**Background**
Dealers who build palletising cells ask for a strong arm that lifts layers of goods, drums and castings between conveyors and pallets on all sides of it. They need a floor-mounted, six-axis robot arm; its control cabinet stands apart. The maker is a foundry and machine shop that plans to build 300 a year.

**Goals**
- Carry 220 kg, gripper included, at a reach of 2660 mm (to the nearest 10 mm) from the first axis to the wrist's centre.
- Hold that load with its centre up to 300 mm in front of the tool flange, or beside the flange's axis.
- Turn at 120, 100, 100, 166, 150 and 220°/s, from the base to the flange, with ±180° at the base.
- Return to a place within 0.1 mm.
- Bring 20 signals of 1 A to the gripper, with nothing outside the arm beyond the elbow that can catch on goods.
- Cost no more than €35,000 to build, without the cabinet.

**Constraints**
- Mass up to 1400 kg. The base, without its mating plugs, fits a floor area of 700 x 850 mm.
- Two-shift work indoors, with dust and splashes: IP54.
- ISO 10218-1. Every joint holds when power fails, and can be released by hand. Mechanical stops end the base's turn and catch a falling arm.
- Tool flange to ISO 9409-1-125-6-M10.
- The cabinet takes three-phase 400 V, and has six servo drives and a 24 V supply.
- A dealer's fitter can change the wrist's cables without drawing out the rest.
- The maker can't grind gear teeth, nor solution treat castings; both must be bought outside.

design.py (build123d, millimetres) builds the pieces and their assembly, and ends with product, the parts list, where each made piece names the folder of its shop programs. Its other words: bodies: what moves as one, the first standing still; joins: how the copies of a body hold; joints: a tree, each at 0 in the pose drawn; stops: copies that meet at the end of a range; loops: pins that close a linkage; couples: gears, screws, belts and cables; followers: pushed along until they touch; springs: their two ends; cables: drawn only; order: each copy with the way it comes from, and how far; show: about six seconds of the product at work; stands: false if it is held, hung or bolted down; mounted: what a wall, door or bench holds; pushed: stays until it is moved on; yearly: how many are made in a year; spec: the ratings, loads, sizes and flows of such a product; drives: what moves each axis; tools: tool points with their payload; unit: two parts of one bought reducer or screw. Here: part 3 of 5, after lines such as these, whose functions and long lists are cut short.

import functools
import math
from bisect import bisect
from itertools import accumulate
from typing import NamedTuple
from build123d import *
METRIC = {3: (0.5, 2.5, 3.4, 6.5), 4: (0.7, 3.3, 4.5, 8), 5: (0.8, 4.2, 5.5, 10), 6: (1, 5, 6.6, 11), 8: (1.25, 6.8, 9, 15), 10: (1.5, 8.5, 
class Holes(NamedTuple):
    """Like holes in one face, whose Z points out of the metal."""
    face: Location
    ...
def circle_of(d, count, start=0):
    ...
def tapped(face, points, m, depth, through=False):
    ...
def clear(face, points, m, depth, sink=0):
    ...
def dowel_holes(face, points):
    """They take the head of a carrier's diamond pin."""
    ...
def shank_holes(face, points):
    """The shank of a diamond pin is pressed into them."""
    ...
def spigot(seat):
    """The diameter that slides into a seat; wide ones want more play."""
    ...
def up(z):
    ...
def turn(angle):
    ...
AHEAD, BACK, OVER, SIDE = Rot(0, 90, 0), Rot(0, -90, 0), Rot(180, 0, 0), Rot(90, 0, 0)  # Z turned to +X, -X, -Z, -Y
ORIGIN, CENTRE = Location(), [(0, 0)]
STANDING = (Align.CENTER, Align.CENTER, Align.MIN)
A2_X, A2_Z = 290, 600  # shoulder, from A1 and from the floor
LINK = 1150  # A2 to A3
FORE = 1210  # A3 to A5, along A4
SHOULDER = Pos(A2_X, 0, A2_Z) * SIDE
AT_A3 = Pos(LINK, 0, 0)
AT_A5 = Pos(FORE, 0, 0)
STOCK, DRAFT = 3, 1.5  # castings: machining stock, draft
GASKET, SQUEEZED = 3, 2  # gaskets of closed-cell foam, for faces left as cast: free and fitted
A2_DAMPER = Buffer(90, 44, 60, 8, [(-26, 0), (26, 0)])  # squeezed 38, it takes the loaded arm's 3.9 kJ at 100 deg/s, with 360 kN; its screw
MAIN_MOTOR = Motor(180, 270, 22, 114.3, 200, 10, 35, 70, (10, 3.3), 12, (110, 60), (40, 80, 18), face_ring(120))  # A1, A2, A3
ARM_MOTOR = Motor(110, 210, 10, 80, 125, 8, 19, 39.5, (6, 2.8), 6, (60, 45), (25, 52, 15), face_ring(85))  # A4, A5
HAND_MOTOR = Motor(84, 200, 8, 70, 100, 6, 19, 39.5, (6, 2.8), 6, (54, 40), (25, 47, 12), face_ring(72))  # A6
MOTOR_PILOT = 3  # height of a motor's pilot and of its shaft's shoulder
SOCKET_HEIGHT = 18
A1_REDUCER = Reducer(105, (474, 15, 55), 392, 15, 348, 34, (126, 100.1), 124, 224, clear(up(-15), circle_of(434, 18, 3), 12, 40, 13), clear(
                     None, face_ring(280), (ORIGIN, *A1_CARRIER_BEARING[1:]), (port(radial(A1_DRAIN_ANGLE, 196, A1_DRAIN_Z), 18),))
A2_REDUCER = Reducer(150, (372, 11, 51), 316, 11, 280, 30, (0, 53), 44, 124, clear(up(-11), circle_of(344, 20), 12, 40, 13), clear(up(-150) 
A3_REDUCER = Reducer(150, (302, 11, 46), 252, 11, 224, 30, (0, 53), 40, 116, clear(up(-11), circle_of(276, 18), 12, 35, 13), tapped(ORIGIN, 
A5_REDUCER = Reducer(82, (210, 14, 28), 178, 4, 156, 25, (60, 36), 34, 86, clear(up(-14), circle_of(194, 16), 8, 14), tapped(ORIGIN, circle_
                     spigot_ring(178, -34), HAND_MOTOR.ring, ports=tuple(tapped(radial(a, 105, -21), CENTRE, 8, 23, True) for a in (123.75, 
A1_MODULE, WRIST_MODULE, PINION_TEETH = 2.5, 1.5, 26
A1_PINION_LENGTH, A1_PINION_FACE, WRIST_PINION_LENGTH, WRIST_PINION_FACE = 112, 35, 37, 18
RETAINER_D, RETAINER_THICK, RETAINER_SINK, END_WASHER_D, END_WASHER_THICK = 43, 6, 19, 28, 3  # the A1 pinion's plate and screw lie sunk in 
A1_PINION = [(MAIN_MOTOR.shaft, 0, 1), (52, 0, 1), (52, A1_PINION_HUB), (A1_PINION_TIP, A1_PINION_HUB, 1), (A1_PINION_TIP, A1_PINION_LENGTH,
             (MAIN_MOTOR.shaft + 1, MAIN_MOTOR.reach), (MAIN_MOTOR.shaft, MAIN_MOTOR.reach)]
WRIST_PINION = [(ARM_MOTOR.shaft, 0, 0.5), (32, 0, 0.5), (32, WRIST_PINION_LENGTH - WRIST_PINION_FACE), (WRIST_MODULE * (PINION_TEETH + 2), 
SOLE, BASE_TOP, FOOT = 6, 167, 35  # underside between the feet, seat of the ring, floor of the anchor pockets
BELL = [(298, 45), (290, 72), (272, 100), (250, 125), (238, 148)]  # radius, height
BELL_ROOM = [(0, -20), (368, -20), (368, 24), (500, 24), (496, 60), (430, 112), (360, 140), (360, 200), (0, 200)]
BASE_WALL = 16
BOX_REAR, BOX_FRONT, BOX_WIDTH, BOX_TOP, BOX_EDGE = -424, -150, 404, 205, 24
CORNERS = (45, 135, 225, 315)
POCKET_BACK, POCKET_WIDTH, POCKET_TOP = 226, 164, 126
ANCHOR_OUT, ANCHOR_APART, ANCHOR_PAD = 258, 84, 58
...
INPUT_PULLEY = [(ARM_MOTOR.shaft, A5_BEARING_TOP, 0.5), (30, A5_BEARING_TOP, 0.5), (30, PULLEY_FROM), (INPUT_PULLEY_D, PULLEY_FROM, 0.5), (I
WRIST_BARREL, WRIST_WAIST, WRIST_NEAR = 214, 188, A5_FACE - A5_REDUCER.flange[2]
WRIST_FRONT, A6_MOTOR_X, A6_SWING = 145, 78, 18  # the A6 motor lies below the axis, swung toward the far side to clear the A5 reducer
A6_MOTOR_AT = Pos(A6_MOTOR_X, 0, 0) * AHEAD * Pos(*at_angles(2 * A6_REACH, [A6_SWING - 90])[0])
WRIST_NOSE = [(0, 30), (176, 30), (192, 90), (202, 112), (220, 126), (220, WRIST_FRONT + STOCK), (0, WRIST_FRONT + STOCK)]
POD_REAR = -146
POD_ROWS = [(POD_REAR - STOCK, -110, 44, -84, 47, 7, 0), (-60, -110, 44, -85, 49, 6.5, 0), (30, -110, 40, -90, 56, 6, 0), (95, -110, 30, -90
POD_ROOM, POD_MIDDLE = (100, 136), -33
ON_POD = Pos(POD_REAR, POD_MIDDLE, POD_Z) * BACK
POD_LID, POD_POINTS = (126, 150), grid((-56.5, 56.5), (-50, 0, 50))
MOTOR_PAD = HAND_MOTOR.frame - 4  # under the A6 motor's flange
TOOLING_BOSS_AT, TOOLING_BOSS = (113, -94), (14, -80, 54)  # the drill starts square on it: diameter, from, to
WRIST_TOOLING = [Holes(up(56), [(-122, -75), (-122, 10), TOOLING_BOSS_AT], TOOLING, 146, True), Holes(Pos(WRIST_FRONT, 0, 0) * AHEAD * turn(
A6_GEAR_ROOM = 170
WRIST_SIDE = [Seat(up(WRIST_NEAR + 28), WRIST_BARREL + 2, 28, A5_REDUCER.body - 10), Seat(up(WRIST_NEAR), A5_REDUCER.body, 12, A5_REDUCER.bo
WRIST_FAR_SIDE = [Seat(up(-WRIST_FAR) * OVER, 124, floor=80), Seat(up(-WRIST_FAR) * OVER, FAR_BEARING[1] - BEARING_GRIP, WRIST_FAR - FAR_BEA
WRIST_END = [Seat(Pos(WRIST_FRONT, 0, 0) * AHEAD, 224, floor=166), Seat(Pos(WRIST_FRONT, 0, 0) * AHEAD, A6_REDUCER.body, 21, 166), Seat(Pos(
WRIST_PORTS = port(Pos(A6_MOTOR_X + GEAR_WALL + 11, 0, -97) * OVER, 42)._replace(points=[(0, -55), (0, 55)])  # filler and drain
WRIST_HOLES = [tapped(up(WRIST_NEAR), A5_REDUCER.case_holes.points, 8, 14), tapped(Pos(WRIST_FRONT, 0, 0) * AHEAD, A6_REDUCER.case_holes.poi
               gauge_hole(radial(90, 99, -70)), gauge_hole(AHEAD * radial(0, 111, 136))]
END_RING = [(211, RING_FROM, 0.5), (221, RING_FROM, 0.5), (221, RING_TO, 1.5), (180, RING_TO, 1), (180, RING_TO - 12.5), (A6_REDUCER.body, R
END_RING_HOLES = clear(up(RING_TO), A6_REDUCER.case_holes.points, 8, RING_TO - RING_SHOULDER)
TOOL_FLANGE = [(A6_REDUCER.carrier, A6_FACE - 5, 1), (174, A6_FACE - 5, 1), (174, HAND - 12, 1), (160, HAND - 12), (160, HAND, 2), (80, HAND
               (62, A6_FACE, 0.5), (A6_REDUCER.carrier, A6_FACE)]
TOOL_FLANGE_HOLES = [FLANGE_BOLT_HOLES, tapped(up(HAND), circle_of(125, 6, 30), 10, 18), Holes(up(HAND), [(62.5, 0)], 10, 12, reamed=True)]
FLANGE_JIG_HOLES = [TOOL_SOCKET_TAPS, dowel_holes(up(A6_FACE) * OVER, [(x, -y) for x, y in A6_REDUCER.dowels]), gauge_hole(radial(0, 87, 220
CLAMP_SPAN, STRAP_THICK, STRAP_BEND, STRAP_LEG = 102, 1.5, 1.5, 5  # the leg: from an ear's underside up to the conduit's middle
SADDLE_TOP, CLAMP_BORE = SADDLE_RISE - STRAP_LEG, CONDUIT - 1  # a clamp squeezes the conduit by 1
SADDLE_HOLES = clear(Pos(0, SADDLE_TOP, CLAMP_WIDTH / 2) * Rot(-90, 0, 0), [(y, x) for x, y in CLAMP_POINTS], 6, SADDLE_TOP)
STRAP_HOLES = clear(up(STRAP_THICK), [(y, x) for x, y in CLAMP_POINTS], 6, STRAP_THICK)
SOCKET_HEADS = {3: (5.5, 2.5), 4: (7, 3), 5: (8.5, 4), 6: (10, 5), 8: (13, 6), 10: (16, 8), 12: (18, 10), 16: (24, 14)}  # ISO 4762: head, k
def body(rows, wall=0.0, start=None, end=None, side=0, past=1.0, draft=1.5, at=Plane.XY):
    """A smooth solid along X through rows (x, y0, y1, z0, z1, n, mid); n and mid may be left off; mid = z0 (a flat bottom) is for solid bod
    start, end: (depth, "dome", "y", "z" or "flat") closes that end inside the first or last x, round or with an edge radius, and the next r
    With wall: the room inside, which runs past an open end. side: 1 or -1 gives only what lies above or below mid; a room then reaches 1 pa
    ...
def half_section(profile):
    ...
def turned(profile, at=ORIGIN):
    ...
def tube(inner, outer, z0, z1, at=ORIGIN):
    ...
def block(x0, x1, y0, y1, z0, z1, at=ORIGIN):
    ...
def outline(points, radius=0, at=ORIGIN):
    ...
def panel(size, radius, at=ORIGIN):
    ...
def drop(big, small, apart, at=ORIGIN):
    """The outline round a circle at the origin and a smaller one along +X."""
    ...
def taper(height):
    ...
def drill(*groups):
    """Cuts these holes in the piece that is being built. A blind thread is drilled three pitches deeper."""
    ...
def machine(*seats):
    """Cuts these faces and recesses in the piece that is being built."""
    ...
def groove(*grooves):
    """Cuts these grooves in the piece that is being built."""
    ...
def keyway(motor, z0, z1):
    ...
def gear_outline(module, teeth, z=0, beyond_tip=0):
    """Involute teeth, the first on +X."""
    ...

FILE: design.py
# ================================================================ base
def anchor_pocket(angle, wall=0):
    """The two at the rear run up through the connector box."""
    with BuildPart() as pocket:
        for back, top in [(POCKET_BACK, POCKET_TOP), (RING_OUTER / 2 + 4, BOX_TOP + 20)][:1 + (90 < angle < 270)]:
            extrude(panel((POCKET_WIDTH + 2 * wall, top - FOOT + 2 * wall), 8 + wall, Location(Plane.YZ.offset(back - wall)) * Pos(0, (top + FOOT) / 2)), POCKET_BACK + 240 - back)
    return turn(angle) * pocket.solid()

@functools.cache
def base_skin():
    with BuildPart() as skin:
        with BuildSketch(Plane.XZ):
            with BuildLine():
                Polyline(BELL[-1], (BELL[-1][0] - 1, BASE_TOP + STOCK), (0, BASE_TOP + STOCK), (0, SOLE), (BELL[0][0] + 1, SOLE), BELL[0])
                Spline(*BELL, tangents=((-0.05, 1), (-0.2, 1)))
            make_face()
        revolve(axis=Axis.Z)
        with BuildPart() as box:  # connector box
            extrude(panel((BOX_FRONT - BOX_REAR + 8, BOX_WIDTH), BOX_EDGE + 4, Pos((BOX_FRONT + BOX_REAR) / 2 - 4, 0, SOLE)), BOX_TOP - SOLE, taper=DRAFT)
            fillet(box.edges().group_by(Axis.Z)[-1], BOX_EDGE - 4)
            add(turned([(0, BASE_TOP - 8), (492, BASE_TOP - 8), (498, BOX_TOP + 1), (0, BOX_TOP + 1)]), mode=Mode.SUBTRACT)
            add([block(0, RING_OUTER, -POCKET_WIDTH / 2, POCKET_WIDTH / 2, BASE_TOP - 8, BOX_TOP + 1, turn(a)) for a in CORNERS[1:3]], mode=Mode.SUBTRACT)
            extrude(outline(STOP_POCKET + [(x, -y) for x, y in STOP_POCKET[::-1]], 3, up(STOP_FLOOR - 2)), BOX_TOP - STOP_FLOOR + 4, taper=-DRAFT, mode=Mode.SUBTRACT)
        add(turned([(0, -2), (BASE_SEATS[1].d - 1, -2), (BASE_SEATS[1].d - 2, STOCK), (0, STOCK)], STOP_AT))
        extrude(panel(BOX_DIMPLE[:2], 10, BOX_DIMPLE_AT * up(-BOX_DIMPLE[2])), BOX_DIMPLE[2] + 1, taper=-10, mode=Mode.SUBTRACT)
        add(tube(0, 28, -26, 0, DRAIN_PORT.face))  # drain boss
        add([turned([(0, -STOCK), (ANCHOR_PAD - 1, -STOCK), (ANCHOR_PAD, SOLE), (0, SOLE)], Pos(x, y)) for x, y in ANCHOR_POINTS])
    return skin.part


@functools.cache
def base_room():
    with BuildPart() as room:
        add(turned(BELL_ROOM))
        side = BOX_WIDTH / 2 - BASE_WALL - 4
        add([block(BOX_REAR + 14, front, -side, side, 24, top) for front, top in ((-RING_OUTER / 2 - 8, STOP_FLOOR - 22), (BOX_FRONT, 120))])
        add([block(BOX_REAR + 14, -350, y, y + side - 104, 100, BOX_TOP - BASE_WALL - 4) for y in (-side, 104)])
        add([anchor_pocket(a, BASE_WALL) for a in CORNERS], mode=Mode.SUBTRACT)
        add([block(-FLAT_WIDTH / 2 - 14, FLAT_WIDTH / 2 + 14, -80, 120, -BOARD_DEPTH - 14, 80, side) for side in BASE_SIDES], mode=Mode.SUBTRACT)
        add(turned([(0, -STOP_BOSS[1]), (STOP_BOSS[0] - 4, -STOP_BOSS[1]), (STOP_BOSS[0], 0), (0, 0)], STOP_AT), mode=Mode.SUBTRACT)
        for x, _ in BASE_CLAMP_POINTS[::2]:
            extrude(panel(CLAMP_POST, 3, BASE_CLAMP * Pos(x, 0, -CLAMP_POST[1] / 2) * SIDE), 80, both=True, mode=Mode.SUBTRACT)
        extrude(panel(CONNECTOR_WINDOW, 12, BASE_REAR * up(-20)), 40)
    return room.part


@functools.cache
def base_casting():
    with BuildPart() as casting:
        add(base_skin())
        add([anchor_pocket(a) for a in CORNERS], mode=Mode.SUBTRACT)
        add(block(BOX_REAR - 20, BOX_REAR, -BOX_WIDTH, BOX_WIDTH, 0, BOX_TOP), mode=Mode.SUBTRACT)
        for side in BASE_SIDES:
            extrude(panel((FLAT_WIDTH, 100), 12, side * Pos(0, -80, 50) * Rot(-90, 0, 0)), 170, mode=Mode.SUBTRACT)
            extrude(panel(BOARD_POCKET, 6, side), -BOARD_DEPTH, mode=Mode.SUBTRACT)
            extrude(panel(BOARD_SLOT[:2], 8, side * Pos(BOARD_SLOT[2], 0)), -BOARD_DEPTH - 30, mode=Mode.SUBTRACT)
        add(base_room(), mode=Mode.SUBTRACT)
    return casting.part


def make_base():
    with BuildPart() as base:
        add(base_casting())
        machine(*BASE_FEET, *BASE_SEATS)
        for at, s in zip(ON_IRON, (1, -1)):
            add(block(-ANVIL_STOCK - 1, 0, *sorted((s * (STOP_ANVIL[0] - 6), s * (STOP_ANVIL[1] + 6))), -1, BOX_TOP - STOP_FLOOR + 1, at), mode=Mode.SUBTRACT)
        drill(BASE_TOOLING, *BASE_HOLES)
    return base.part


@functools.cache
def ring_casting():
    under, top, bore = BASE_TOP - STOCK, RING_TOP + STOCK, A1_REDUCER.body
    with BuildPart() as casting:
        revolve(half_section([(bore + 6, under), (RING_OUTER + 1, under), (RING_OUTER - 2, top), (bore - 2 * STOCK, top), (bore - 2 * STOCK, RING_TOP - 14), (bore + 4, RING_TOP - 19)]), Axis.Z)
        for k in range(SCALLOPS):
            extrude(panel((60, SCALLOP_WIDTH), SCALLOP_WIDTH / 2 - 1, turn(SCALLOP_START + k * 360 / SCALLOPS) * Pos(SCALLOP_CIRCLE / 2 - SCALLOP_WIDTH / 2 + 30, 0, RING_FLOOR)), 50, taper=-DRAFT, mode=Mode.SUBTRACT)
        add([turned([(0, under - 1), (22, under - 1), (20, BASE_TOP + 6), (0, BASE_TOP + 6)], Pos(x, y)) for x, y in RING_TOOLING], mode=Mode.SUBTRACT)
    return casting.part


def make_a1_ring():
    with BuildPart() as ring:
        add(ring_casting())
        machine(*RING_SEATS)
        drill(RING_TOOLING_HOLES, *RING_HOLES)
    return ring.part


def make_plate(size, radius, thick, holes, window=None):
    with BuildPart() as plate:
        extrude(panel(size, radius), thick)
        if window:
            extrude(window, thick, mode=Mode.SUBTRACT)
        drill(holes)
    return plate.part


def make_access_plate():
    return make_plate(ACCESS_PLATE, 5, ACCESS_THICK, clear(up(ACCESS_THICK), ACCESS_POINTS, 5, ACCESS_THICK))


def make_access_gasket():
    return make_plate(ACCESS_PLATE, 5, GASKET, clear(up(GASKET), ACCESS_POINTS, 5, GASKET), panel(BOARD_POCKET, 6))


def make_connector_plate():
    with BuildPart() as plate:
        extrude(panel(CONNECTOR_PLATE, 8), CONNECTOR_THICK)
        extrude(panel(MOTOR_SOCKET_CUT, 3, Pos(*MOTOR_SOCKET_AT)), CONNECTOR_THICK, mode=Mode.SUBTRACT)
        drill(clear(up(CONNECTOR_THICK), CONNECTOR_POINTS, 6, CONNECTOR_THICK), *CONNECTOR_THREADS)
    return plate.part


def make_connector_gasket():
    return make_plate(CONNECTOR_PLATE, 8, GASKET, clear(up(GASKET), CONNECTOR_POINTS, 6, GASKET), panel(CONNECTOR_WINDOW, 12))


def make_floor_plate():
    with BuildPart() as plate:
        Cylinder(FLOOR_PLATE / 2, FLOOR_THICK, align=STANDING)
        drill(clear(up(FLOOR_THICK), FLOOR_POINTS, 5, FLOOR_THICK))
    return plate.part


def make_board(points):
    return make_plate(BOARD, 2, BOARD_THICK, Holes(up(BOARD_THICK), points, 3.2, BOARD_THICK, True))


def make_brake_release_board():
    return make_board(BOARD_POINTS)


def make_encoder_board():
    return make_board(BOARD_POINTS + [(CELL_AT[0] + s * CELL_PEGS / 2, CELL_AT[1]) for s in (1, -1)])


def make_stop_lever():
    with BuildPart() as lever:
        extrude(drop(STOP_LEVER_EYE, STOP_LEVER_NOSE, STOP_LEVER_LENGTH), STOP_LEVER_THICK)
        with Locations((STOP_LEVER_LENGTH, 0, STOP_LEVER_THICK)):  # only the post reaches the striker
            Cylinder(STOP_POST / 2, STOP_LEVER_HIGH - STOP_LEVER_THICK, align=STANDING)
        fillet(lever.edges(Select.LAST).filter_by(GeomType.CIRCLE).sort_by(Axis.Z)[0], STOP_POST_ROOT)
        drill(Holes(up(STOP_LEVER_THICK), CENTRE, STOP_BORE, STOP_LEVER_THICK, True))
    return lever.part


def make_turned(profile, *holes, grooves=()):
    with BuildPart() as piece:
        revolve(half_section(profile), Axis.Z)
        groove(*grooves)
        drill(*holes)
    return piece.part


def make_stop_pin():
    return make_turned(STOP_PIN)


# ================================================================ turret
@functools.cache
def turret_casting():
    with BuildPart() as casting:
        revolve(half_section([(0, DISC_UNDER), (DISC_D, DISC_UNDER, 2), (DISC_D, DISC_TOP - 2, 6), (COLLAR_D + 6, DISC_TOP + 6), (COLLAR_D, COLLAR_TOP, 3), (0, COLLAR_TOP)]), Axis.Z)
        add(turned([(0, DRUM_END), (DRUM_D - 4, DRUM_END, 5), (DRUM_D + 2, HOUSING_FACE, 2), (0, HOUSING_FACE)], SHOULDER))  # drum
        extrude(panel((NECK[1] - NECK[0], NECK[3] - NECK[2]), 14, Pos((NECK[0] + NECK[1]) / 2, -(NECK[2] + NECK[3]) / 2, NECK_UNDER)), A2_Z - NECK_UNDER - 40)
        extrude(outline([(14, NECK_UNDER), (-120, NECK_UNDER), (-110, DISC_TOP + 4), (-20, 440), (14, 440)], 6, Pos(205, 0, 0) * BACK * turn(-90)), 70)  # gusset
        with BuildPart() as cheek:
            extrude(outline(CHEEK_OUTLINE, 20, SIDE * up(CHEEK[0])), CHEEK[1] - CHEEK[0])
            extrude(outline(CHEEK_WINDOW, 18, SIDE * up(CHEEK[0])), CHEEK[1] - CHEEK[0], mode=Mode.SUBTRACT)
            fillet(cheek.edges().filter_by(Plane.XZ), 8)
        add(body(TAIL_ROWS, at=Plane(turn(-90))))
        add(tube(0, PIVOT_BOSS, -30, STOCK, TAIL_PIVOT))
        extrude(panel((PEDESTAL, PEDESTAL), 22, A1_MOTOR_AT * up(STOCK)), -STOCK - 18)
        extrude(panel((PEDESTAL - 14, PEDESTAL - 14), 18, A1_MOTOR_AT * up(-18)), NECK_UNDER - A1_MOTOR_Z + 18)
        add(tube(0, 108, COLLAR_TOP, A1_MOTOR_Z + 10), mode=Mode.SUBTRACT)  # the harness passes the pedestal
        extrude(outline(STRIKER, 4, SIDE), STRIKER_WIDTH / 2, both=True)
        extrude(outline(STRIKER_NECK, 4, SIDE), STRIKER_NECK_WIDTH / 2, both=True)
        for x, y in RIM_LUGS:
            extrude(panel(RIM_LUG[:2], 5, Pos(x, y, RIM_BAND[2])), -RIM_LUG[2])
        revolve(turn(RIM_BAND[3]) * half_section([(DISC_D - 10, RIM_BAND[1]), (RIM_BAND[0], RIM_BAND[1], 2), (RIM_BAND[0], RIM_BAND[2] - 1, 2), (DISC_D - 10, RIM_BAND[2] - 1)]), Axis.Z, RIM_BAND[4])
        extrude(panel([size + 2 * DAMPER_NEST[0] for size in A2_DAMPER[:2]], 5, A2_DAMPERS[1]), DAMPER_NEST[1], mode=Mode.SUBTRACT)
        for face in A2_DAMPERS:
            extrude(outline(DAMPER_BOSS, 2, face * AHEAD), A2_DAMPER.length / 2 - 1, both=True)
        loft([panel(size, 5, NECK_PAD_AT * up(z)) for *size, z in NECK_PAD])
        add([tube(0, 30, -12, 0, p.face) for p in (TURRET_PORT, GALLERY_PORT)])
        # cored: gear room, pinion bay, gallery, shoulder bore, tail, neck
        add(turned([(0, 250), (A1_REDUCER.carrier - 2 * STOCK, 250), (A1_REDUCER.carrier - 2 * STOCK, A1_FACE - STOCK), (GEAR_ROOM, A1_FACE - STOCK), (GEAR_ROOM, GEAR_ROOF, 4), (108, GEAR_ROOF), (106, GEAR_ROOF - STOCK), (92, GEAR_ROOF - STOCK), (92, 400), (0, 400)]), mode=Mode.SUBTRACT)
        add(turned([(0, PINION_FLOOR - A1_MOTOR_Z), (PINION_BAY, PINION_FLOOR - A1_MOTOR_Z, 4), (PINION_BAY, -2), (MAIN_MOTOR.pilot - 2 * STOCK, -2), (MAIN_MOTOR.pilot - 2 * STOCK, 10), (0, 10)], A1_MOTOR_AT), mode=Mode.SUBTRACT)
        add(turned(GALLERY) - tube(0, PINION_BAY + 2 * BAY_WALL, -A1_MOTOR_Z, 0, A1_MOTOR_AT), mode=Mode.SUBTRACT)
        add(turned(joint_core(A2_REDUCER, DRUM_CUP, 0), SHOULDER), mode=Mode.SUBTRACT)
        add(body(TAIL_ROOM, at=Plane(turn(-90))) - tube(0, PIVOT_BOSS, -PIVOT_DEPTH - 40, 0, TAIL_PIVOT), mode=Mode.SUBTRACT)
        add(body(TAIL_POCKET, at=Plane(turn(-90))), mode=Mode.SUBTRACT)
        add(tube(0, PIVOT_BORE - 2 * STOCK, STOCK - PIVOT_DEPTH, 10, TAIL_PIVOT), mode=Mode.SUBTRACT)
        add(block(NECK[0] - 1, NECK_ROOM[0], -NECK_ROOM[2], -NECK_ROOM[1], NECK_ROOM[3], 500) - tube(0, DRUM_D - 12, 0, HOUSING_FACE, SHOULDER), mode=Mode.SUBTRACT)
    return casting.part


def joint_core(reducer, cup, end):
    """The cored bore of the A2 or A3 drum, from the motor's side to the link arm's. Only the pilots and the flange seats are machined."""
    seat, flange, bore = CARRIER_FACE - reducer.flange[2], reducer.flange[0] + 2 - 2 * STOCK, SEAT_BORE - 2 * STOCK
    return [(0, end), (cup, end), (cup, SEAT_FACE - 1), (SEAT_FLANGE + 2, SEAT_FACE - 1), (SEAT_FLANGE, SEAT_FACE - STOCK), (bore, SEAT_FACE - STOCK), (bore, SEAT_FACE + 12), (reducer.body + 3, SEAT_FACE + 13.5), (reducer.body + 3, seat - 13.5),
            (reducer.body - 2 * STOCK, seat - 12), (reducer.body - 2 * STOCK, seat + STOCK), (flange, seat + STOCK), (flange, HOUSING_FACE + 40), (0, HOUSING_FACE + 40)]


def make_turret():
    with BuildPart() as turret:
        add(turret_casting())
        machine(*TURRET_UNDER, *TURRET_TOP, *TURRET_NEAR, *TURRET_FAR)
        drill(*TURRET_TOOLING, *TURRET_HOLES)
    return turret.part


def make_a1_tube():
    return make_turned(A1_TUBE, grooves=[A1_TUBE_RING.groove, *A1_TUBE_GROOVES])


def make_flared_sleeve():
    return make_turned(FLARED_SLEEVE, grooves=[FLARED_RELIEF])


def make_motor_seat():
    return make_turned(MOTOR_SEAT, *MOTOR_SEAT_HOLES, grooves=[MOTOR_SEAT_RING.groove])


def make_pinion(profile, module, motor, length, face):
    with BuildPart() as pinion:
        revolve(half_section(profile), Axis.Z)
        extrude(Face(Wire.make_circle(module * PINION_TEETH, Plane.XY.offset(length - face))) - gear_outline(module, PINION_TEETH, length - face, 0.2), face, dir=(0, 0, 1), mode=Mode.SUBTRACT)
        keyway(motor, 0, length)
    return pinion.part


def make_a1_pinion():
    return make_pinion(A1_PINION, A1_MODULE, MAIN_MOTOR, A1_PINION_LENGTH, A1_PINION_FACE)


def make_wrist_pinion():
    return make_pinion(WRIST_PINION, WRIST_MODULE, ARM_MOTOR, WRIST_PINION_LENGTH, WRIST_PINION_FACE)


def make_disc(m, d, thick):
    """What a screw of this size holds on the end of a shaft."""
    return make_turned([(METRIC[m][2], 0), (d, 0), (d, thick), (METRIC[m][2], thick)])


def make_retaining_plate():
    return make_disc(12, RETAINER_D, RETAINER_THICK)


def make_end_washer():
    return make_disc(6, END_WASHER_D, END_WASHER_THICK)


def make_conduit_bracket():
    sole, inside = BRACKET_HIGH, BRACKET_HIGH - BRACKET_THICK
    with BuildPart() as bracket:
        with BuildSketch(Plane.XZ) as side:
            Polygon((0, 0), (sole, 0), (sole, BRACKET_FOOT), (inside, BRACKET_FOOT), (inside, BRACKET_THICK), (0, BRACKET_THICK), align=None)
            for x, z, radius in ((inside, BRACKET_THICK, BRACKET_THICK), (sole, 0, 2 * BRACKET_THICK)):
                fillet([v for v in side.vertices() if abs(v.X - x) + abs(v.Y - z) < 0.01], radius)
        extrude(amount=BRACKET_WIDTH / 2, both=True)
        extrude(panel(BRACKET_HEAD, 4), BRACKET_THICK)
        drill(*BRACKET_HOLES)
    return bracket.part

# ================================================================ link arm
@functools.cache
def link_skin():
    with BuildPart() as skin:
        add(body(LINK_ROWS))
        revolve(half_section([(0, JOINT_FACE), (LOWER_BOSS - 2 * taper(68), JOINT_FACE), (LOWER_BOSS, LINK_PARTING), (LOWER_BOSS - 2 * taper(62), EYE_FACE - 8), (LOWER_BOSS - 26, EYE_FACE + 3), (0, EYE_FACE + 3)]), Axis.Z)
        add(turned([(0, JOINT_FACE), (UPPER_BOSS - 2 * taper(68), JOINT_FACE), (UPPER_BOSS, LINK_PARTING), (UPPER_BOSS - 2 * taper(80), 345), (0, 345)], AT_A3))
        with BuildSketch(Plane.XZ):  # the near face: flat for the counterbalance, falling toward the elbow
            with BuildLine():
                Polyline(LINK_CROWN[-1], (LINK_CROWN[-1][0], 400), (-200, 400), (-200, EYE_FACE), *LINK_CROWN[:3])
                ThreePointArc(*LINK_CROWN[2:])
            make_face()
        extrude(amount=250, both=True, mode=Mode.SUBTRACT)
        upper, lower = (Vector(*p) for p in LINK_PADS)
        along = Pos((upper + lower) / 2) * turn(math.degrees(math.atan2(upper.Y - lower.Y, upper.X - lower.X)))
        loft([panel(((upper - lower).length - 50 + 2 * TROUGH_SLOPE * z, TROUGH_WIDTH + 2 * TROUGH_SLOPE * z), 6 + TROUGH_SLOPE * z, along * up(TROUGH_FLOOR + z)) for z in (0, 14)], mode=Mode.SUBTRACT)
        for x, y in LINK_PADS:
            loft([panel((LINK_PAD[0] + 44, LINK_PAD[1] + 6), 10, Pos(x - 14, y, LINK_PAD_TOP - 22)), panel(LINK_PAD, 8, Pos(x, y, LINK_PAD_TOP))])
        with BuildPart(mode=Mode.PRIVATE) as lug:  # meets the A2 dampers
            half, less = LUG_WIDTH / 2, taper(JOINT_FACE + 4 - LUG_END)
            loft([outline(LINK_LUG, 4, up(JOINT_FACE + 4)), outline([(LUG_IN + less, less - half), (LUG_TIP, less - half), (LUG_TIP, half - less), (LUG_IN + less, half - less)], 4, up(LUG_END))], ruled=True)
            loft([outline([(150, -half - 6), *LINK_LUG[1:3], (150, half + 20)], 4, up(JOINT_FACE + 4)), outline([(150, -half - 7), (LUG_OUT + 1.5, -half - 1.5), (LUG_OUT + 1.5, half + 1.5), (150, half + 22)], 4, up(LINK_PARTING)),
                  outline([(150, -half + 4), (170, -half + 6), (170, half - 6), (150, half)], 3, up(LINK_PARTING + 36))], ruled=True)
        add(turn(LINK_LUG_ANGLE) * lug.solid())
        extrude(outline(A3_LUG, 6, A3_LUG_AT * up(A3_LUG_END)), JOINT_FACE + 10 - A3_LUG_END, taper=-DRAFT)
        add(turned([(0, -100), (PIVOT_BOSS - 14, -100), (PIVOT_BOSS + 4, LINK_PARTING - EYE_FACE), (PIVOT_BOSS, 0), (0, 0)], LINK_PIVOT))
        add(turned([(0, STOCK - PIVOT_DEPTH), (PIVOT_BORE - 2 * STOCK - 2 * taper(PIVOT_DEPTH), STOCK - PIVOT_DEPTH), (PIVOT_BORE - 2 * STOCK, 1), (0, 1)], LINK_PIVOT), mode=Mode.SUBTRACT)
        for face, recess in zip(LINK_INNER[::2], LINK_INNER[1::2]):  # stock on both joint faces, relieved in the middle
            add(turned([(0, 0), (face.d - 1, 0), (face.d - 2, STOCK), (0, STOCK)], face.face))
            add(turned([(0, -8), (recess.floor + 4, -8), (recess.floor + 6, STOCK - 6), (recess.d - 2 * STOCK, STOCK - 6), (recess.d - 2 * STOCK + 1, STOCK + 1), (0, STOCK + 1)], face.face), mode=Mode.SUBTRACT)
    return skin.part


@functools.cache
def link_room():
    with BuildPart() as room:
        add(body(LINK_ROWS[1:-2], LINK_WALL))
        add(block(0, 205, -200, 200, 190, LOWER_BOSS_ROOM[0][1] + 2), mode=Mode.SUBTRACT)
        add(block(0, LINK_PADS[0][0], -200, 200, LOWER_BOSS_ROOM[-1][1] - 2, 400), mode=Mode.SUBTRACT)
        revolve(half_section(LOWER_BOSS_ROOM), Axis.Z)
        add(turned([(0, -100), (36, -100), (36, -PIVOT_DEPTH - 14), (PIVOT_BOSS, -PIVOT_DEPTH - 8), (PIVOT_BOSS, 0), (0, 0)], LINK_PIVOT), mode=Mode.SUBTRACT)
        extrude(drop(SCOOP, SCOOP_TIP[1], LINK - SCOOP_TIP[0], AT_A3 * up(SCOOP_FLOOR) * turn(180)), 150, taper=-DRAFT)
        add(tube(LINK_NEAR[0].floor + 4, LINK_NEAR[0].d - 2, 0, STOCK, LINK_NEAR[0].face), mode=Mode.SUBTRACT)
        extrude(outline(WINDOW, 18, up(WINDOW_FLOOR)), 135, taper=-DRAFT)
        for face in LINK_CLAMPS:
            extrude(panel((26, CLAMP_SPAN + 6), 8, face), -60, mode=Mode.SUBTRACT)
    return room.part


def make_link_arm():
    with BuildPart() as link:
        add(link_skin())
        add(link_room(), mode=Mode.SUBTRACT)
        machine(*LINK_INNER, *LINK_NEAR)
        drill(LINK_TOOLING, *LINK_HOLES)
    return link.part


def make_pivot_pin():
    return make_turned(PIVOT_PIN)


def make_thrust_ring():
    return make_turned(THRUST_RING)


def make_pivot_plate():
    return make_disc(12, PIVOT_PLATE_D, PIVOT_PLATE_THICK)


def make_pivot_cap():
    return make_turned(PIVOT_CAP, grooves=[PIVOT_CAP_RING.groove])


def make_conduit_saddle():
    with BuildPart() as saddle:  # drawn lying; the conduit runs along Z
        with BuildSketch():
            with Locations((0, SADDLE_TOP / 2)):
                RectangleRounded(CLAMP_SPAN, SADDLE_TOP, 1)
            with Locations((0, SADDLE_RISE)):
                Circle(CLAMP_BORE / 2, mode=Mode.SUBTRACT)
        extrude(amount=CLAMP_WIDTH)
        drill(SADDLE_HOLES)
    return saddle.part


def make_conduit_strap():
    inner = CLAMP_BORE / 2
    with BuildPart() as strap:  # its ears lie on z = 0; the conduit runs along Y
        with BuildSketch(Plane.XZ) as band:
            with Locations((0, STRAP_LEG)):
                Circle(inner + STRAP_THICK)
            Rectangle(CLAMP_SPAN, 2 * STRAP_LEG, mode=Mode.SUBTRACT)
            Rectangle(2 * inner + 2 * STRAP_THICK, STRAP_LEG, align=(Align.CENTER, Align.MIN))
            Rectangle(CLAMP_SPAN, STRAP_THICK, align=(Align.CENTER, Align.MIN))
            with Locations((0, -40)):
                Rectangle(CLAMP_SPAN, 80, mode=Mode.SUBTRACT)
            SlotCenterToCenter(2 * STRAP_LEG, 2 * inner, rotation=90, mode=Mode.SUBTRACT)
            for x, z, radius in ((inner + STRAP_THICK, STRAP_THICK, STRAP_BEND), (inner, 0, STRAP_BEND + STRAP_THICK)):
                fillet([v for v in band.vertices() if abs(abs(v.X) - x) + abs(v.Y - z) < 0.01], radius)
        extrude(amount=CLAMP_WIDTH / 2, both=True)
        drill(STRAP_HOLES)
    return strap.part


# ================================================================ elbow
@functools.cache
def elbow_skin():
    width, rise = ELBOW_RIB
    with BuildPart() as skin:
        add(body(ELBOW_ROWS))
        revolve(half_section([(0, ELBOW_DRUM_END), (ELBOW_DRUM - 3, ELBOW_DRUM_END, 4), (ELBOW_DRUM, 0), (ELBOW_DRUM - 7, HOUSING_FACE, 2), (0, HOUSING_FACE)]), Axis.Z)
        crest = body([(*row[:4], row[4] + rise, *row[5:]) for row in ELBOW_ROWS])
        for x0, x1, y in ELBOW_RIBS:
            add(crest & Solid.extrude_taper(panel((x1 - x0, width + 4), width / 2 + 1, Pos((x0 + x1) / 2, y, 90)), (0, 0, 80), DRAFT))
        extrude(outline(ELBOW_LUG, 10, up(ELBOW_LUG_Z[0])), ELBOW_LUG_Z[1] - ELBOW_LUG_Z[0], taper=DRAFT)
        extrude(outline(STOP_LUG, 4, up(STOP_LUG_Z[0])), STOP_LUG_Z[1] - STOP_LUG_Z[0])
        extrude(panel(REAR_NEST, 5, REAR_LUG_AT * Pos(205, REAR_FACE + 16.5, REAR_NEST_FLOOR)), 40, mode=Mode.SUBTRACT)
        extrude(outline(REAR_LUG, 4, REAR_LUG_AT * up(REAR_LUG_Z[0])), REAR_LUG_Z[1] - REAR_LUG_Z[0])
        add(turned([(0, -70), (106, -70), (100, 0), (0, 0)], FITTING_AT))
        add([turned([(0, ELBOW_FOOT), (36, ELBOW_FOOT), (42, -90), (0, -90)], Pos(x, y)) for x, y in ELBOW_FEET])
    return skin.part


@functools.cache
def elbow_room():
    with BuildPart() as room:
        add(body(ELBOW_ROWS[1:-1], ELBOW_WALL))
        add(tube(0, ELBOW_DRUM - 6, -200, 200), mode=Mode.SUBTRACT)
        add(block(A4_SEAT_X - 36, NOSE_X, 0, 450, -200, 200), mode=Mode.SUBTRACT)
        add(block(-200, TERRACE_END + 12, TERRACE - 15, 450, -TERRACE_WIDTH / 2 - 12, TERRACE_WIDTH / 2 + 12), mode=Mode.SUBTRACT)
        add(tube(0, 104, -30, 0, FITTING_AT), mode=Mode.SUBTRACT)
        extrude(panel(REAR_ROOT, 8, REAR_LUG_AT * Pos(185, REAR_FACE - 10, REAR_NEST_FLOOR - ELBOW_WALL)), 40, mode=Mode.SUBTRACT)
        add(turned([(0, A4_SEAT_X - 40), (214, A4_SEAT_X - 40), (214, A4_SEAT_X + STOCK), (A4_SEAT_D - 2 * STOCK, A4_SEAT_X + STOCK), (A4_SEAT_D - 2 * STOCK, NOSE_X + 40), (0, NOSE_X + 40)], A4_AXIS))
        add(block(-140, TERRACE_END, TERRACE, 440, -TERRACE_WIDTH / 2, TERRACE_WIDTH / 2))
        extrude(panel((A4_SEAT_X - TERRACE_WINDOW[0], TERRACE_WINDOW[1]), 10, ON_TERRACE * Pos((A4_SEAT_X + TERRACE_WINDOW[0]) / 2, 0, 8)), -30)
        extrude(panel((TUNNEL, TUNNEL), 14, A4_AXIS * A4_MOTOR_AT * up(TERRACE_END - 5)), A4_SEAT_X + STOCK + 6 - TERRACE_END)
        add(tube(0, CONDUIT - 8, -40, 30, FITTING_AT))
        revolve(half_section(joint_core(A3_REDUCER, ELBOW_CUP, -190)), Axis.Z)
        add(tube(0, A3_GROMMET[0], -20, 30, A3_LEAD_HOLE))
    return room.part


def make_elbow_housing():
    with BuildPart() as elbow:
        add(elbow_skin())
        add(elbow_room(), mode=Mode.SUBTRACT)
        machine(*ELBOW_NEAR, *ELBOW_FAR, *ELBOW_NOSE)
        drill(*ELBOW_TOOLING, *ELBOW_HOLES)
        add([turned([(0, 0), (PLUG_WAY + 2 * PLUG_WAY_SINK, 0), (PLUG_WAY - 2, -PLUG_WAY_SINK - 1), (0, -PLUG_WAY_SINK - 1)], way.face) for way in A4_PLUG_WAYS], mode=Mode.SUBTRACT)
    return elbow.part


def hood_block(width, high, edge=0):
    """A drafted block from the hood's rear to beyond its front."""
    length = TERRACE_END + 30 - HOOD_REAR + (width - HOOD_WIDTH) / 2
    with BuildPart(mode=Mode.PRIVATE) as part:
        extrude(panel((length, width), HOOD_EDGE + 4, Pos(TERRACE_END + 30 - length / 2, 0)), high, taper=DRAFT)
        if edge:
            fillet(part.edges().group_by(Axis.Z)[-1], edge)
    return part.solid()


def hood_skin(stock=0):
    lid, step = HOOD_LID
    length = TERRACE_END + 30 - HOOD_REAR + 2 * step
    with BuildPart() as skin:
        add([hood_block(HOOD_WIDTH, HOOD_HIGH, HOOD_EDGE - 3), hood_block(HOOD_WIDTH + 2 * step, HOOD_HIGH - lid)])
        extrude(panel((length + 2 * taper(stock), HOOD_FLANGE[0] + 2 * taper(stock)), 8, Pos(TERRACE_END + 30 - length / 2, 0, -stock)), HOOD_FLANGE[1] + STOCK + stock, taper=DRAFT)
        split(bisect_by=Plane.YZ.offset(HOOD_FRONT), keep=Keep.BOTTOM)
    return skin.part


def hood_room():
    with BuildPart() as room:  # open toward the nose
        extrude(panel((TERRACE_END + 30 - HOOD_REAR, HOOD_WIDTH - 2 * HOOD_WALL + 2 * taper(5)), HOOD_EDGE, Pos((TERRACE_END + 30 + HOOD_REAR) / 2 + HOOD_WALL, 0, -5)), HOOD_HIGH - HOOD_WALL + 5, taper=DRAFT)
        fillet(room.edges().group_by(Axis.Z)[-1], 4)
    return room.part


def make_motor_hood():
    with BuildPart() as hood:
        add(hood_skin())
        add(hood_room(), mode=Mode.SUBTRACT)
        add([block(0, TERRACE_END, *sorted((s * HOOD_LEDGE, s * HOOD_FLANGE[0])), HOOD_FLANGE[1], HOOD_FLANGE[1] + STOCK + 1) for s in (1, -1)], mode=Mode.SUBTRACT)
        drill(*HOOD_HOLES)
    return hood.part


def make_hood_gasket():
    length = TERRACE_END - HOOD_REAR + 2
    with BuildPart() as gasket:
        extrude(panel((length, HOOD_FLANGE[0]), 2, Pos(TERRACE_END - length / 2, 0)), GASKET)
        extrude(panel((2 * length, TUNNEL), 10, Pos(TERRACE_WINDOW[0] + length, 0)), GASKET, mode=Mode.SUBTRACT)
        drill(clear(up(GASKET), HOOD_POINTS, 5, GASKET))
    return gasket.part


def make_hood_seal():
    """Between the hood's open front and the wall of the elbow, to which it sticks. It stands on the hood gasket, and Y points up."""
    high = HOOD_HIGH + SQUEEZED - GASKET
    with BuildPart() as seal:
        extrude(panel((HOOD_WIDTH + 2, 2 * high), HOOD_EDGE + 2), GASKET)
        extrude(panel((TUNNEL, 2 * (high - HOOD_WALL - 1)), 8), GASKET, mode=Mode.SUBTRACT)
        split(bisect_by=Plane.XZ, keep=Keep.BOTTOM)
    return seal.part


def make_a4_motor_seat():
    with BuildPart() as seat:
        revolve(half_section(A4_SEAT), Axis.Z)
        machine(*A4_SEAT_SEATS)
        drill(*A4_SEAT_HOLES)
    return seat.part


def make_centre_tube():
    return make_turned(CENTRE_TUBE, grooves=CENTRE_TUBE_GROOVES)


def make_a6_tube():
    width, depth = A6_TUBE_NOTCH
    with BuildPart() as piece:
        revolve(half_section(A6_TUBE), Axis.Z)
        groove(A6_TUBE_GROOVE)
        add(block(0, TUBE_D, -width / 2, width / 2, A6_TUBE_LENGTH - depth, A6_TUBE_LENGTH), mode=Mode.SUBTRACT)
    return piece.part


def make_wear_sleeve():
    return make_turned(WEAR_SLEEVE, grooves=[SLEEVE_RELIEF])


# ================================================================ forearm
def arm_outline(z, inset=0, shorter=0):
    """An arm of the fork in its side view, so far inside its rim, and with its rear end drawn in."""
    edge = [(x + shorter * share + inset * (share == 1) / 2, y - inset) for (x, y), share in zip(ARM_EDGE, (1, 0.4, 0, 0))] + [(FORE, ARM_END - inset)]
    top, under = [Vector(x, y, z) for x, y in edge], [Vector(x, -y, z) for x, y in edge]
    nose = [Edge.make_three_point_arc(under[0], (ARM_START + inset + shorter, 0, z), top[0]), Edge.make_three_point_arc(top[-1], (FORE + ARM_END - inset, 0, z), under[-1])]
    flank = lambda p: [Edge.make_three_point_arc(p[0], (p[0] + p[1]) / 2 + Vector(-3, math.copysign(8, p[0].Y), 0), p[1]), *(Edge.make_line(a, b) for a, b in zip(p[1:], p[2:]))]
    face = Face(Wire([nose[0], *flank(top), nose[1], *flank(under)]))
    return face if face.normal_at().Z > 0 else -face


@functools.cache
def forearm_skin(stock=0):
    with BuildPart() as skin:
        add(body(FORE_ROWS))
        add(block(ROOT_X, FORE, -100, 100, -FORK_GAP - 30, FORK_GAP + 30), mode=Mode.SUBTRACT)
        with BuildPart(mode=Mode.PRIVATE) as arm:
            loft([arm_outline(FORK_GAP, -taper(ARM_RIM - FORK_GAP)), arm_outline(ARM_RIM + stock, taper(stock))])
            add(turned([(0, FORK_GAP), (2 * ARM_BUMP[2], FORK_GAP), (2 * ARM_BUMP[2] - 3, ARM_RIM - 4, 3), (0, ARM_RIM - 4)], Pos(*ARM_BUMP[:2])))
        add([arm.solid(), arm.solid().mirror(Plane.XY)])
    return skin.part


@functools.cache
def forearm_room():
    with BuildPart() as room:
        add(body(FORE_ROOM))
        add(turned([(0, A4_WALL - 1), (A4_PAD_D + 1, A4_WALL - 1), (A4_PAD_D, A4_PAD + STOCK), (0, A4_PAD + STOCK)], AHEAD), mode=Mode.SUBTRACT)
        add(turned(SKIRT_ROOM, AHEAD))
        add(tube(0, ROOT_OPENING, -ROOT_WALL - 5, 40, ON_ROOT))
        for side in (ORIGIN, OVER):
            with BuildPart(mode=Mode.PRIVATE) as pocket:
                loft([arm_outline(ARM_FLOOR, ARM_RIM_WIDTH + 1, 30), arm_outline(ARM_RIM + 10, ARM_RIM_WIDTH - 0.2, 30)])
                add(tube(0, HUB_FLANGE + 1, ARM_FLOOR, HUB_SEAT + STOCK, AT_A5), mode=Mode.SUBTRACT)
                add(tube(0, HUB_BORE - 2 * STOCK, FORK_GAP - 5, ARM_RIM, AT_A5))
            add(side * pocket.solid())
        extrude(panel(PLATE_PAD, 8, PLATE_PAD_AT * up(STOCK)), ARM_FLOOR - PLATE_SEAT - STOCK, mode=Mode.SUBTRACT)
        extrude(panel(MOTOR_WINDOW, 10, A5_MOTOR_AT * up(10)), -70)
        extrude(panel(LEAD_WINDOW[1:], 20, Pos(LEAD_WINDOW[0], 0, -ARM_FLOOR - 5)), 40)
    return room.part


def make_forearm():
    with BuildPart() as forearm:
        add(forearm_skin())
        add(forearm_room(), mode=Mode.SUBTRACT)
        extrude(panel((PLATE_PAD[0] + 2, PLATE_PAD[1] + 2), 9, PLATE_PAD_AT), STOCK + 1, mode=Mode.SUBTRACT)
        machine(*FOREARM_END, FOREARM_PAD, *FOREARM_SIDES[0], *FOREARM_SIDES[1])
        drill(FOREARM_TOOLING, *FOREARM_HOLES)
    return forearm.part


def make_clamp_ring():
    return make_turned(CLAMP_RING, CLAMP_RING_HOLES)


def cover_skin(stock=0):
    rim = ARM_RIM + COVER_GASKET
    with BuildPart() as skin:
        loft([arm_outline(rim - stock, -taper(stock))] * bool(stock) + [arm_outline(rim), arm_outline(COVER_SHOULDER, 3, 40), arm_outline(COVER_FACE, 11, 70)], ruled=True)
    return skin.part


def cover_room():
    with BuildPart() as room:
        loft([arm_outline(ARM_RIM - STOCK, ARM_RIM_WIDTH - 0.5, 30), arm_outline(COVER_FACE - COVER_WALL, ARM_RIM_WIDTH + 2, 70)])
    return room.part


def make_forearm_cover():
    with BuildPart() as cover:
        add(cover_skin())
        add(cover_room(), mode=Mode.SUBTRACT)
        drill(COVER_HOLES)
    return cover.part


def make_cover_gasket():
    with BuildPart() as gasket:
        extrude(arm_outline(0, 0.3), COVER_SHEET)
        extrude(arm_outline(0, ARM_RIM_WIDTH, 30), COVER_SHEET, mode=Mode.SUBTRACT)
        drill(clear(up(COVER_SHEET), COVER_POINTS, 5, COVER_SHEET))
    return gasket.part


def make_root_lid():
    return make_plate(ROOT_LID, 24, LID_THICK, clear(up(LID_THICK), ROOT_POINTS, 5, LID_THICK))


def make_root_gasket():
    return make_plate(ROOT_LID, 24, GASKET, clear(up(GASKET), ROOT_POINTS, 5, GASKET), Face(Wire.make_circle(ROOT_OPENING / 2)))


def make_a5_hub():
    return make_turned(HUB, *HUB_HOLES, HUB_PIN_HOLE, grooves=[CIRCLIP_GROOVE])


def make_a5_journal():
    return make_turned(JOURNAL, JOURNAL_HOLES, grooves=[JOURNAL_GROOVE])


def make_a5_shaft():
    with BuildPart() as shaft:
        revolve(half_section(INPUT_SHAFT), Axis.Z)
        with BuildSketch(Plane.YZ.offset(ARM_MOTOR.shaft / 2 - KEY_SEAT)):
            with Locations(*[(0, z) for z in KEY_PLACES]):
                SlotOverall(KEY[2], KEY[0], rotation=90)
        extrude(amount=KEY_SEAT, mode=Mode.SUBTRACT)
        drill(*INPUT_SHAFT_TAPS)
    return shaft.part

def pulley_groove(d, inset=0):
    """The edges of the groove on +X, from tip to tip, so far inside the groove: a round bottom, two flanks, and the rounded tips."""
    bottom, flank = Vector(d / 2 - PULLEY_DEPTH + GROOVE_RADIUS, 0), Vector(1, 0).rotate(Axis.Z, GROOVE_FLANK)
    into, small, large = flank.rotate(Axis.Z, 90), GROOVE_RADIUS - inset, GROOVE_TIP + inset
    foot = bottom + into * (GROOVE_RADIUS + GROOVE_TIP)
    tip = foot + flank * (math.sqrt((d / 2 - GROOVE_TIP) ** 2 - foot.dot(into) ** 2) - foot.dot(flank))
    right = [bottom + into * small, tip - into * large, tip + (tip.normalized() - into).normalized() * large, tip + tip.normalized() * large]
    left = [Vector(p.X, -p.Y) for p in right]
    return [Edge.make_three_point_arc(*left[:0:-1]), Edge.make_line(left[1], left[0]), Edge.make_three_point_arc(left[0], bottom - Vector(small, 0), right[0]), Edge.make_line(*right[:2]), Edge.make_three_point_arc(*right[1:])]


def make_pulley(profile, teeth, d):
    with BuildPart() as pulley:  # HTD 8M
        revolve(half_section(profile), Axis.Z)
        edges = pulley_groove(d)
        ends = [edges[-1] @ 1, (edges[-1] @ 1) * 1.05, (edges[0] @ 0) * 1.05, edges[0] @ 0]
        with BuildSketch(Plane.XY.offset(PULLEY_FROM)):
            with PolarLocations(0, teeth):
                add(Face(Wire([*edges, *(Edge.make_line(a, b) for a, b in zip(ends, ends[1:]))])))
        extrude(amount=PULLEY_TO - PULLEY_FROM, dir=(0, 0, 1), mode=Mode.SUBTRACT)
        keyway(ARM_MOTOR, PLATE_SEAT, A5_TOP)
    return pulley.part


def make_motor_pulley():
    return make_pulley(MOTOR_PULLEY, MOTOR_TEETH, MOTOR_PULLEY_D)


def make_input_pulley():
    return make_pulley(INPUT_PULLEY, INPUT_TEETH, INPUT_PULLEY_D)


def make_motor_plate():
    with BuildPart() as plate:
        with BuildSketch():
            RectangleRounded(*MOTOR_PLATE, 6)
            Circle(ARM_MOTOR.pilot / 2, mode=Mode.SUBTRACT)
            with Locations(*PLATE_POINTS):
                SlotCenterToCenter(PLATE_SLOT, METRIC[8][2], mode=Mode.SUBTRACT)
        extrude(amount=MOTOR_PLATE_THICK)
        drill(MOTOR_PLATE_TAPS)
    return plate.part


def make_tension_block():
    with BuildPart() as lug:
        Box(*TENSION_BLOCK, align=STANDING)
        drill(TENSION_TAP, TENSION_HOLES)
    return lug.part


# ================================================================ wrist
@functools.cache
def wrist_skin():
    with BuildPart() as skin:
        revolve(half_section([(0, -WRIST_FAR - STOCK), (118, -WRIST_FAR - STOCK), (122, -WRIST_FAR + 4), (WRIST_WAIST, -WRIST_FAR + 12, 6), (WRIST_BARREL + 1, 0), (WRIST_BARREL - 4, WRIST_NEAR + 2 * STOCK), (0, WRIST_NEAR + 2 * STOCK)]), Axis.Z)
        add(turned(WRIST_NOSE, AHEAD))
        add([turned([(0, -34), (28, -34), (26, 0), (0, 0)], at) for at in WRIST_PORTS.places()])
        add(body(POD_ROWS))
        d, under, top = TOOLING_BOSS
        add(turned([(0, under), (d, under), (d + 2 * taper(top), 0), (d, top), (0, top)], Pos(*TOOLING_BOSS_AT)))
    return skin.part


@functools.cache
def wrist_rooms():
    """Cored from the side, the rear and the front."""
    bore, far, wall, floor = A5_REDUCER.body, FAR_BEARING[1] - 2 * STOCK, A6_MOTOR_X + GEAR_WALL, A5_FACE - A5_REDUCER.length - 3.5
    with BuildPart() as barrel:
        revolve(half_section([(0, -WRIST_FAR - 30), (far, -WRIST_FAR - 30), (far, -FAR_BEARING_Z - STOCK), (82, -FAR_BEARING_Z - STOCK), (82, -80), (WRIST_WAIST - 28, -80, 8), (WRIST_WAIST - 28, 0), (bore + 4, floor - 4), (bore + 4, WRIST_NEAR - 13), (bore - 2 * STOCK, WRIST_NEAR - 10),
                              (bore - 2 * STOCK, WRIST_NEAR + STOCK), (WRIST_BARREL - 3, WRIST_NEAR + STOCK), (WRIST_BARREL - 2, WRIST_NEAR + 50), (0, WRIST_NEAR + 50)]), Axis.Z)
        add(block(A6_MOTOR_X - STOCK - 1, 100, -100, 100, -100, floor), mode=Mode.SUBTRACT)
    with BuildPart() as pod:
        extrude(panel(POD_ROOM, 6, ON_POD * up(30)), POD_REAR - 30 - A6_MOTOR_X - 1.5)
        extrude(panel((MOTOR_PAD, MOTOR_PAD), 6, A6_MOTOR_AT * up(-STOCK)), STOCK + 2, mode=Mode.SUBTRACT)
    with BuildPart() as gears:
        add(turned([(0, A6_MOTOR_X - 8), (32, A6_MOTOR_X - 8), (32, wall + STOCK), (46, wall + STOCK), (48, wall), (A6_GEAR_ROOM, wall), (A6_GEAR_ROOM, WRIST_FRONT + 40), (0, WRIST_FRONT + 40)], AHEAD))
        add(tube(0, WRIST_BARREL + 18, 48, WRIST_NEAR + 10), mode=Mode.SUBTRACT)  # the wall between the oil and the A5 reducer's flange and bolts
    return barrel.solid(), pod.solid(), gears.solid()


@functools.cache
def wrist_casting():
    with BuildPart() as casting:
        add(wrist_skin())
        for room in wrist_rooms():
            add(room, mode=Mode.SUBTRACT)
    return casting.part


def make_wrist_housing():
    with BuildPart() as wrist:
        add(wrist_casting())
        add(block(POD_REAR - 10, POD_REAR, -130, 60, -100, 70), mode=Mode.SUBTRACT)
        extrude(panel((MOTOR_PAD + 1, MOTOR_PAD + 1), 6, A6_MOTOR_AT), -STOCK - 1, mode=Mode.SUBTRACT)
        add(turned([(0, -1), (HAND_MOTOR.pilot, -1), (HAND_MOTOR.pilot, MOTOR_PILOT + 1), (PINION_HOLE, MOTOR_PILOT + 1), (PINION_HOLE, GEAR_WALL + 2), (0, GEAR_WALL + 2)], A6_MOTOR_AT), mode=Mode.SUBTRACT)
        machine(*WRIST_SIDE, *WRIST_FAR_SIDE, *WRIST_END)
        drill(*WRIST_TOOLING, *WRIST_HOLES)
    return wrist.part


def make_wrist_lid():
    return make_plate(POD_LID, 18, LID_THICK, clear(up(LID_THICK), POD_POINTS, 5, LID_THICK))


def make_wrist_gasket():
    return make_plate(POD_LID, 18, GASKET, clear(up(GASKET), POD_POINTS, 5, GASKET), panel(POD_ROOM, 6))


def make_end_ring():
    return make_turned(END_RING, END_RING_HOLES)


def make_tool_flange():
    return make_turned(TOOL_FLANGE, *TOOL_FLANGE_HOLES, *FLANGE_JIG_HOLES)


# ================================================================ bought: servo motors
def motor_layout(m):
    """Across the flats of the body; the stator's diameter; the inner faces of both bearings; the body's rear face; the brake disc."""
    flats, tail = m.circle - SOCKET_HEADS[m.bolt][0] - 4, m.cap[1] - m.length
    disc = tail + round(0.14 * m.length)
    return flats, flats - 16, -2 - m.bearing[2], disc + 14 + m.bearing[2], tail, disc


def motor_sockets(m):
    """Power with brake, and encoder: place and diameter."""
    return [(Pos(0, m.cap[0] / 2, along * m.cap[1] - m.length) * Rot(-90, 0, 0), round(share * m.cap[1])) for along, share in ((0.7, 0.45), (0.22, 0.3))]


@functools.cache
def make_motor_case(m):
    (flats, core, front, rear, tail, disc), (bore, outside, width) = motor_layout(m), m.bearing
    with BuildPart() as case:
        extrude(panel((m.frame, m.frame), m.bolt), -m.flange)
        add(turned([(0, 0), (spigot(m.pilot), 0), (spigot(m.pilot), MOTOR_PILOT - 0.5, 0.5), (0, MOTOR_PILOT - 0.5)]))
        with BuildSketch(Plane.XY.offset(-m.flange)):
            Rectangle(m.frame - 2, m.frame - 2)
            Rectangle(flats, flats, rotation=45, mode=Mode.INTERSECT)
        extrude(amount=tail + m.flange)
        add(turned([(0, tail), (m.cap[0], tail), (m.cap[0], -m.length, 3), (0, -m.length)]))
        add([turned([(0, -4), (d, -4), (d, SOCKET_HEIGHT, 1), (0, SOCKET_HEIGHT)], at) for at, d in motor_sockets(m)])
        add(turned([(0, MOTOR_PILOT), (bore + 1, MOTOR_PILOT), (bore + 1, front + width), (outside, front + width), (outside, front), (core, front), (core, rear), (outside, rear), (outside, rear - width), (bore + 12, rear - width), (bore + 12, disc + 10),
                    (core, disc + 10), (core, tail + 6), (m.cap[0] - 10, tail + 6), (m.cap[0] - 10, 4 - m.length), (0, 4 - m.length)]), mode=Mode.SUBTRACT)
        drill(clear(ORIGIN, circle_of(m.circle, 4, 45), m.bolt, m.flange))
        groove(m.ring.groove)
    return case.part


@functools.cache
def make_motor_stator(m):
    _, core, front, rear, _, _ = motor_layout(m)
    gap, coil = round(0.6 * core) + 1.5, core - 10
    return make_turned([(gap, rear + 14), (gap + 6, rear + 14), (gap + 6, rear + 3, 2), (coil, rear + 3, 2), (coil, rear + 14), (core, rear + 14), (core, front - 14), (coil, front - 14), (coil, front - 3, 2), (gap + 6, front - 3, 2), (gap + 6, front - 14), (gap, front - 14)])


@functools.cache
def make_motor_rotor(m):
    _, core, front, rear, _, disc = motor_layout(m)
    shaft, seat, magnets = m.shaft - 0.02, m.bearing[0] - 0.06, round(0.6 * core)
    with BuildPart() as rotor:
        revolve(half_section([(0, m.reach), (shaft, m.reach, 1), (shaft, MOTOR_PILOT), (seat, MOTOR_PILOT), (seat, front - 0.05), (seat + 8, front - 0.05), (seat + 8, front - 14), (magnets, front - 14), (magnets, rear + 14), (seat + 8, rear + 14), (seat + 8, rear + 0.05),
                              (seat, rear + 0.05), (seat, disc + 4), (core - 14, disc + 4), (core - 14, disc), (12, disc), (12, 14 - m.length), (0, 14 - m.length)]), Axis.Z)
        with BuildSketch(Plane.YZ.offset(m.shaft / 2 - 2)):  # key
            with Locations((0, (m.reach + MOTOR_PILOT) / 2)):
                SlotOverall(m.reach - MOTOR_PILOT - 8, m.key[0] - 0.02, rotation=90)
        extrude(amount=m.key[1] + 1.7)
        drill(tapped(up(m.reach), CENTRE, m.end_screw, 2.5 * m.end_screw))
    return rotor.part


@functools.cache
def make_motor_bearing(m):
    return make_turned([(m.bearing[0], 0, 1), (m.bearing[1], 0, 1), (m.bearing[1], m.bearing[2], 1), (m.bearing[0], m.bearing[2], 1)])


def motor_bearings(m, motors):
    _, _, front, rear, _, _ = motor_layout(m)
    return [at * up(z) for at in motors for z in (front, rear - m.bearing[2])]


@functools.cache
def make_motor_brake(m):
    """Magnet and armature behind the rotor's disc, friction plate before it."""
    _, core, _, _, tail, disc = motor_layout(m)
    bore = m.bearing[0] + 6
    return make_turned([(bore, tail + 6), (core, tail + 6), (core, disc + 10), (bore, disc + 10), (bore, disc + 4.2), (core - 10, disc + 4.2), (core - 10, disc - 0.2), (bore, disc - 0.2)])


@functools.cache
def make_motor_encoder(m):
    rear, front = 4 - m.length, 0.7 * m.cap[1] - m.length
    return make_turned([(0, rear), (m.cap[0] - 10, rear), (m.cap[0] - 10, front, 2), (12.2, front), (12.2, rear + 8), (0, rear + 8)])


# ================================================================ bought: cycloidal reducers
def reducer_layout(r):
    """The main bearings' bore, outside and width; the pin ring; the inner face of the rear flange; the height of a spur gear or disc."""
    seat, width = r.carrier - 4, round(0.15 * r.length)
    race, back = seat + 2 * round(0.28 * (r.body - seat)), 5 + width - r.length
    return seat, race, width, (seat + race) / 2, back, (-r.cheek - back) / 3


def posts(r, z, room=0):
    """The carrier's three posts, in section."""
    seat = reducer_layout(r)[0]
    with BuildSketch(Plane.XY.offset(z)) as sketch:
        Circle(seat / 2 - 2 + room)
        Circle(r.cranks / 2 - room, mode=Mode.SUBTRACT)
        with PolarLocations(r.cranks / 2, 3):
            Circle((r.cranks - r.sun) / 2 + 2 - room, mode=Mode.SUBTRACT)
            Rectangle(seat, 0.2 * seat - 2 * room, align=(Align.MIN, Align.CENTER), mode=Mode.SUBTRACT)
    return sketch.sketch


def make_reducer_case(r):
    (_, race, width, ring, back, _), (flange, front, rear) = reducer_layout(r), r.flange
    body, mouth, end = spigot(r.body), -r.nose, 2 - r.length
    nose = [(body, mouth, 1), (body, -front)] if front > r.nose else []
    return make_turned([(race, mouth), *nose, (flange, -front, 1), (flange, -rear, 1), (body, -rear), (body, end, 1), (race, end), (race, back), (ring, back), (ring, mouth - 3 - width), (race, mouth - 3 - width)], r.case_holes, *r.ports,
                       grooves=[r.case_ring.groove] if r.case_ring else [])


def make_reducer_carrier(r):
    (seat, _, _, _, back, _), (front, rear), pilot = reducer_layout(r), r.bores, spigot(r.carrier)
    with BuildPart() as carrier:
        revolve(half_section([(front, 0), (pilot, 0, 1), (pilot, -r.nose - 2.95), (seat - 0.06, -r.nose - 2.95), (seat - 0.06, -r.cheek), (front, -r.cheek)]), Axis.Z)
        extrude(posts(r, back), -r.cheek - back, dir=(0, 0, 1))
        revolve(half_section([(rear, back), (seat - 0.06, back), (seat - 0.06, 4.95 - r.length), (pilot, 4.95 - r.length), (pilot, -r.length, 1), (rear, -r.length)]), Axis.Z)
        drill(r.carrier_holes, (dowel_holes if r is A5_REDUCER else shank_holes)(ORIGIN, r.dowels))
        if r.gear_seat:
            face, d, depth = r.gear_seat  # relieved under the inner ring
            drill(Holes(face, CENTRE, d - 6, depth + 1, sink=(d + 0.02, depth)))
        if r.carrier_ring:
            groove(r.carrier_ring.groove)
    return carrier.part


def make_main_bearing(r):
    """Angular contact, with its seal."""
    seat, race, width, _, _, _ = reducer_layout(r)
    return make_turned([(seat, 0, 0.5), (race, 0, 0.5), (race, width, 0.5), (seat, width, 0.5)])


def main_bearings(r, at):
    return [at * up(z) for z in (-r.nose - 3 - reducer_layout(r)[2], 5 - r.length)]


def make_cycloid_disc(r):
    _, _, _, ring, _, step = reducer_layout(r)
    with BuildPart() as disc:
        with BuildSketch():
            Circle(ring / 2 - 0.3)
            Circle(max(r.sun, r.bores[1]) / 2 + 1.5, mode=Mode.SUBTRACT)
            with PolarLocations(r.cranks / 2, 3):
                Circle(0.1 * r.cranks, mode=Mode.SUBTRACT)
        extrude(amount=step - 1)
        extrude(posts(r, 0, 0.5), step, dir=(0, 0, 1), mode=Mode.SUBTRACT)
    return disc.part
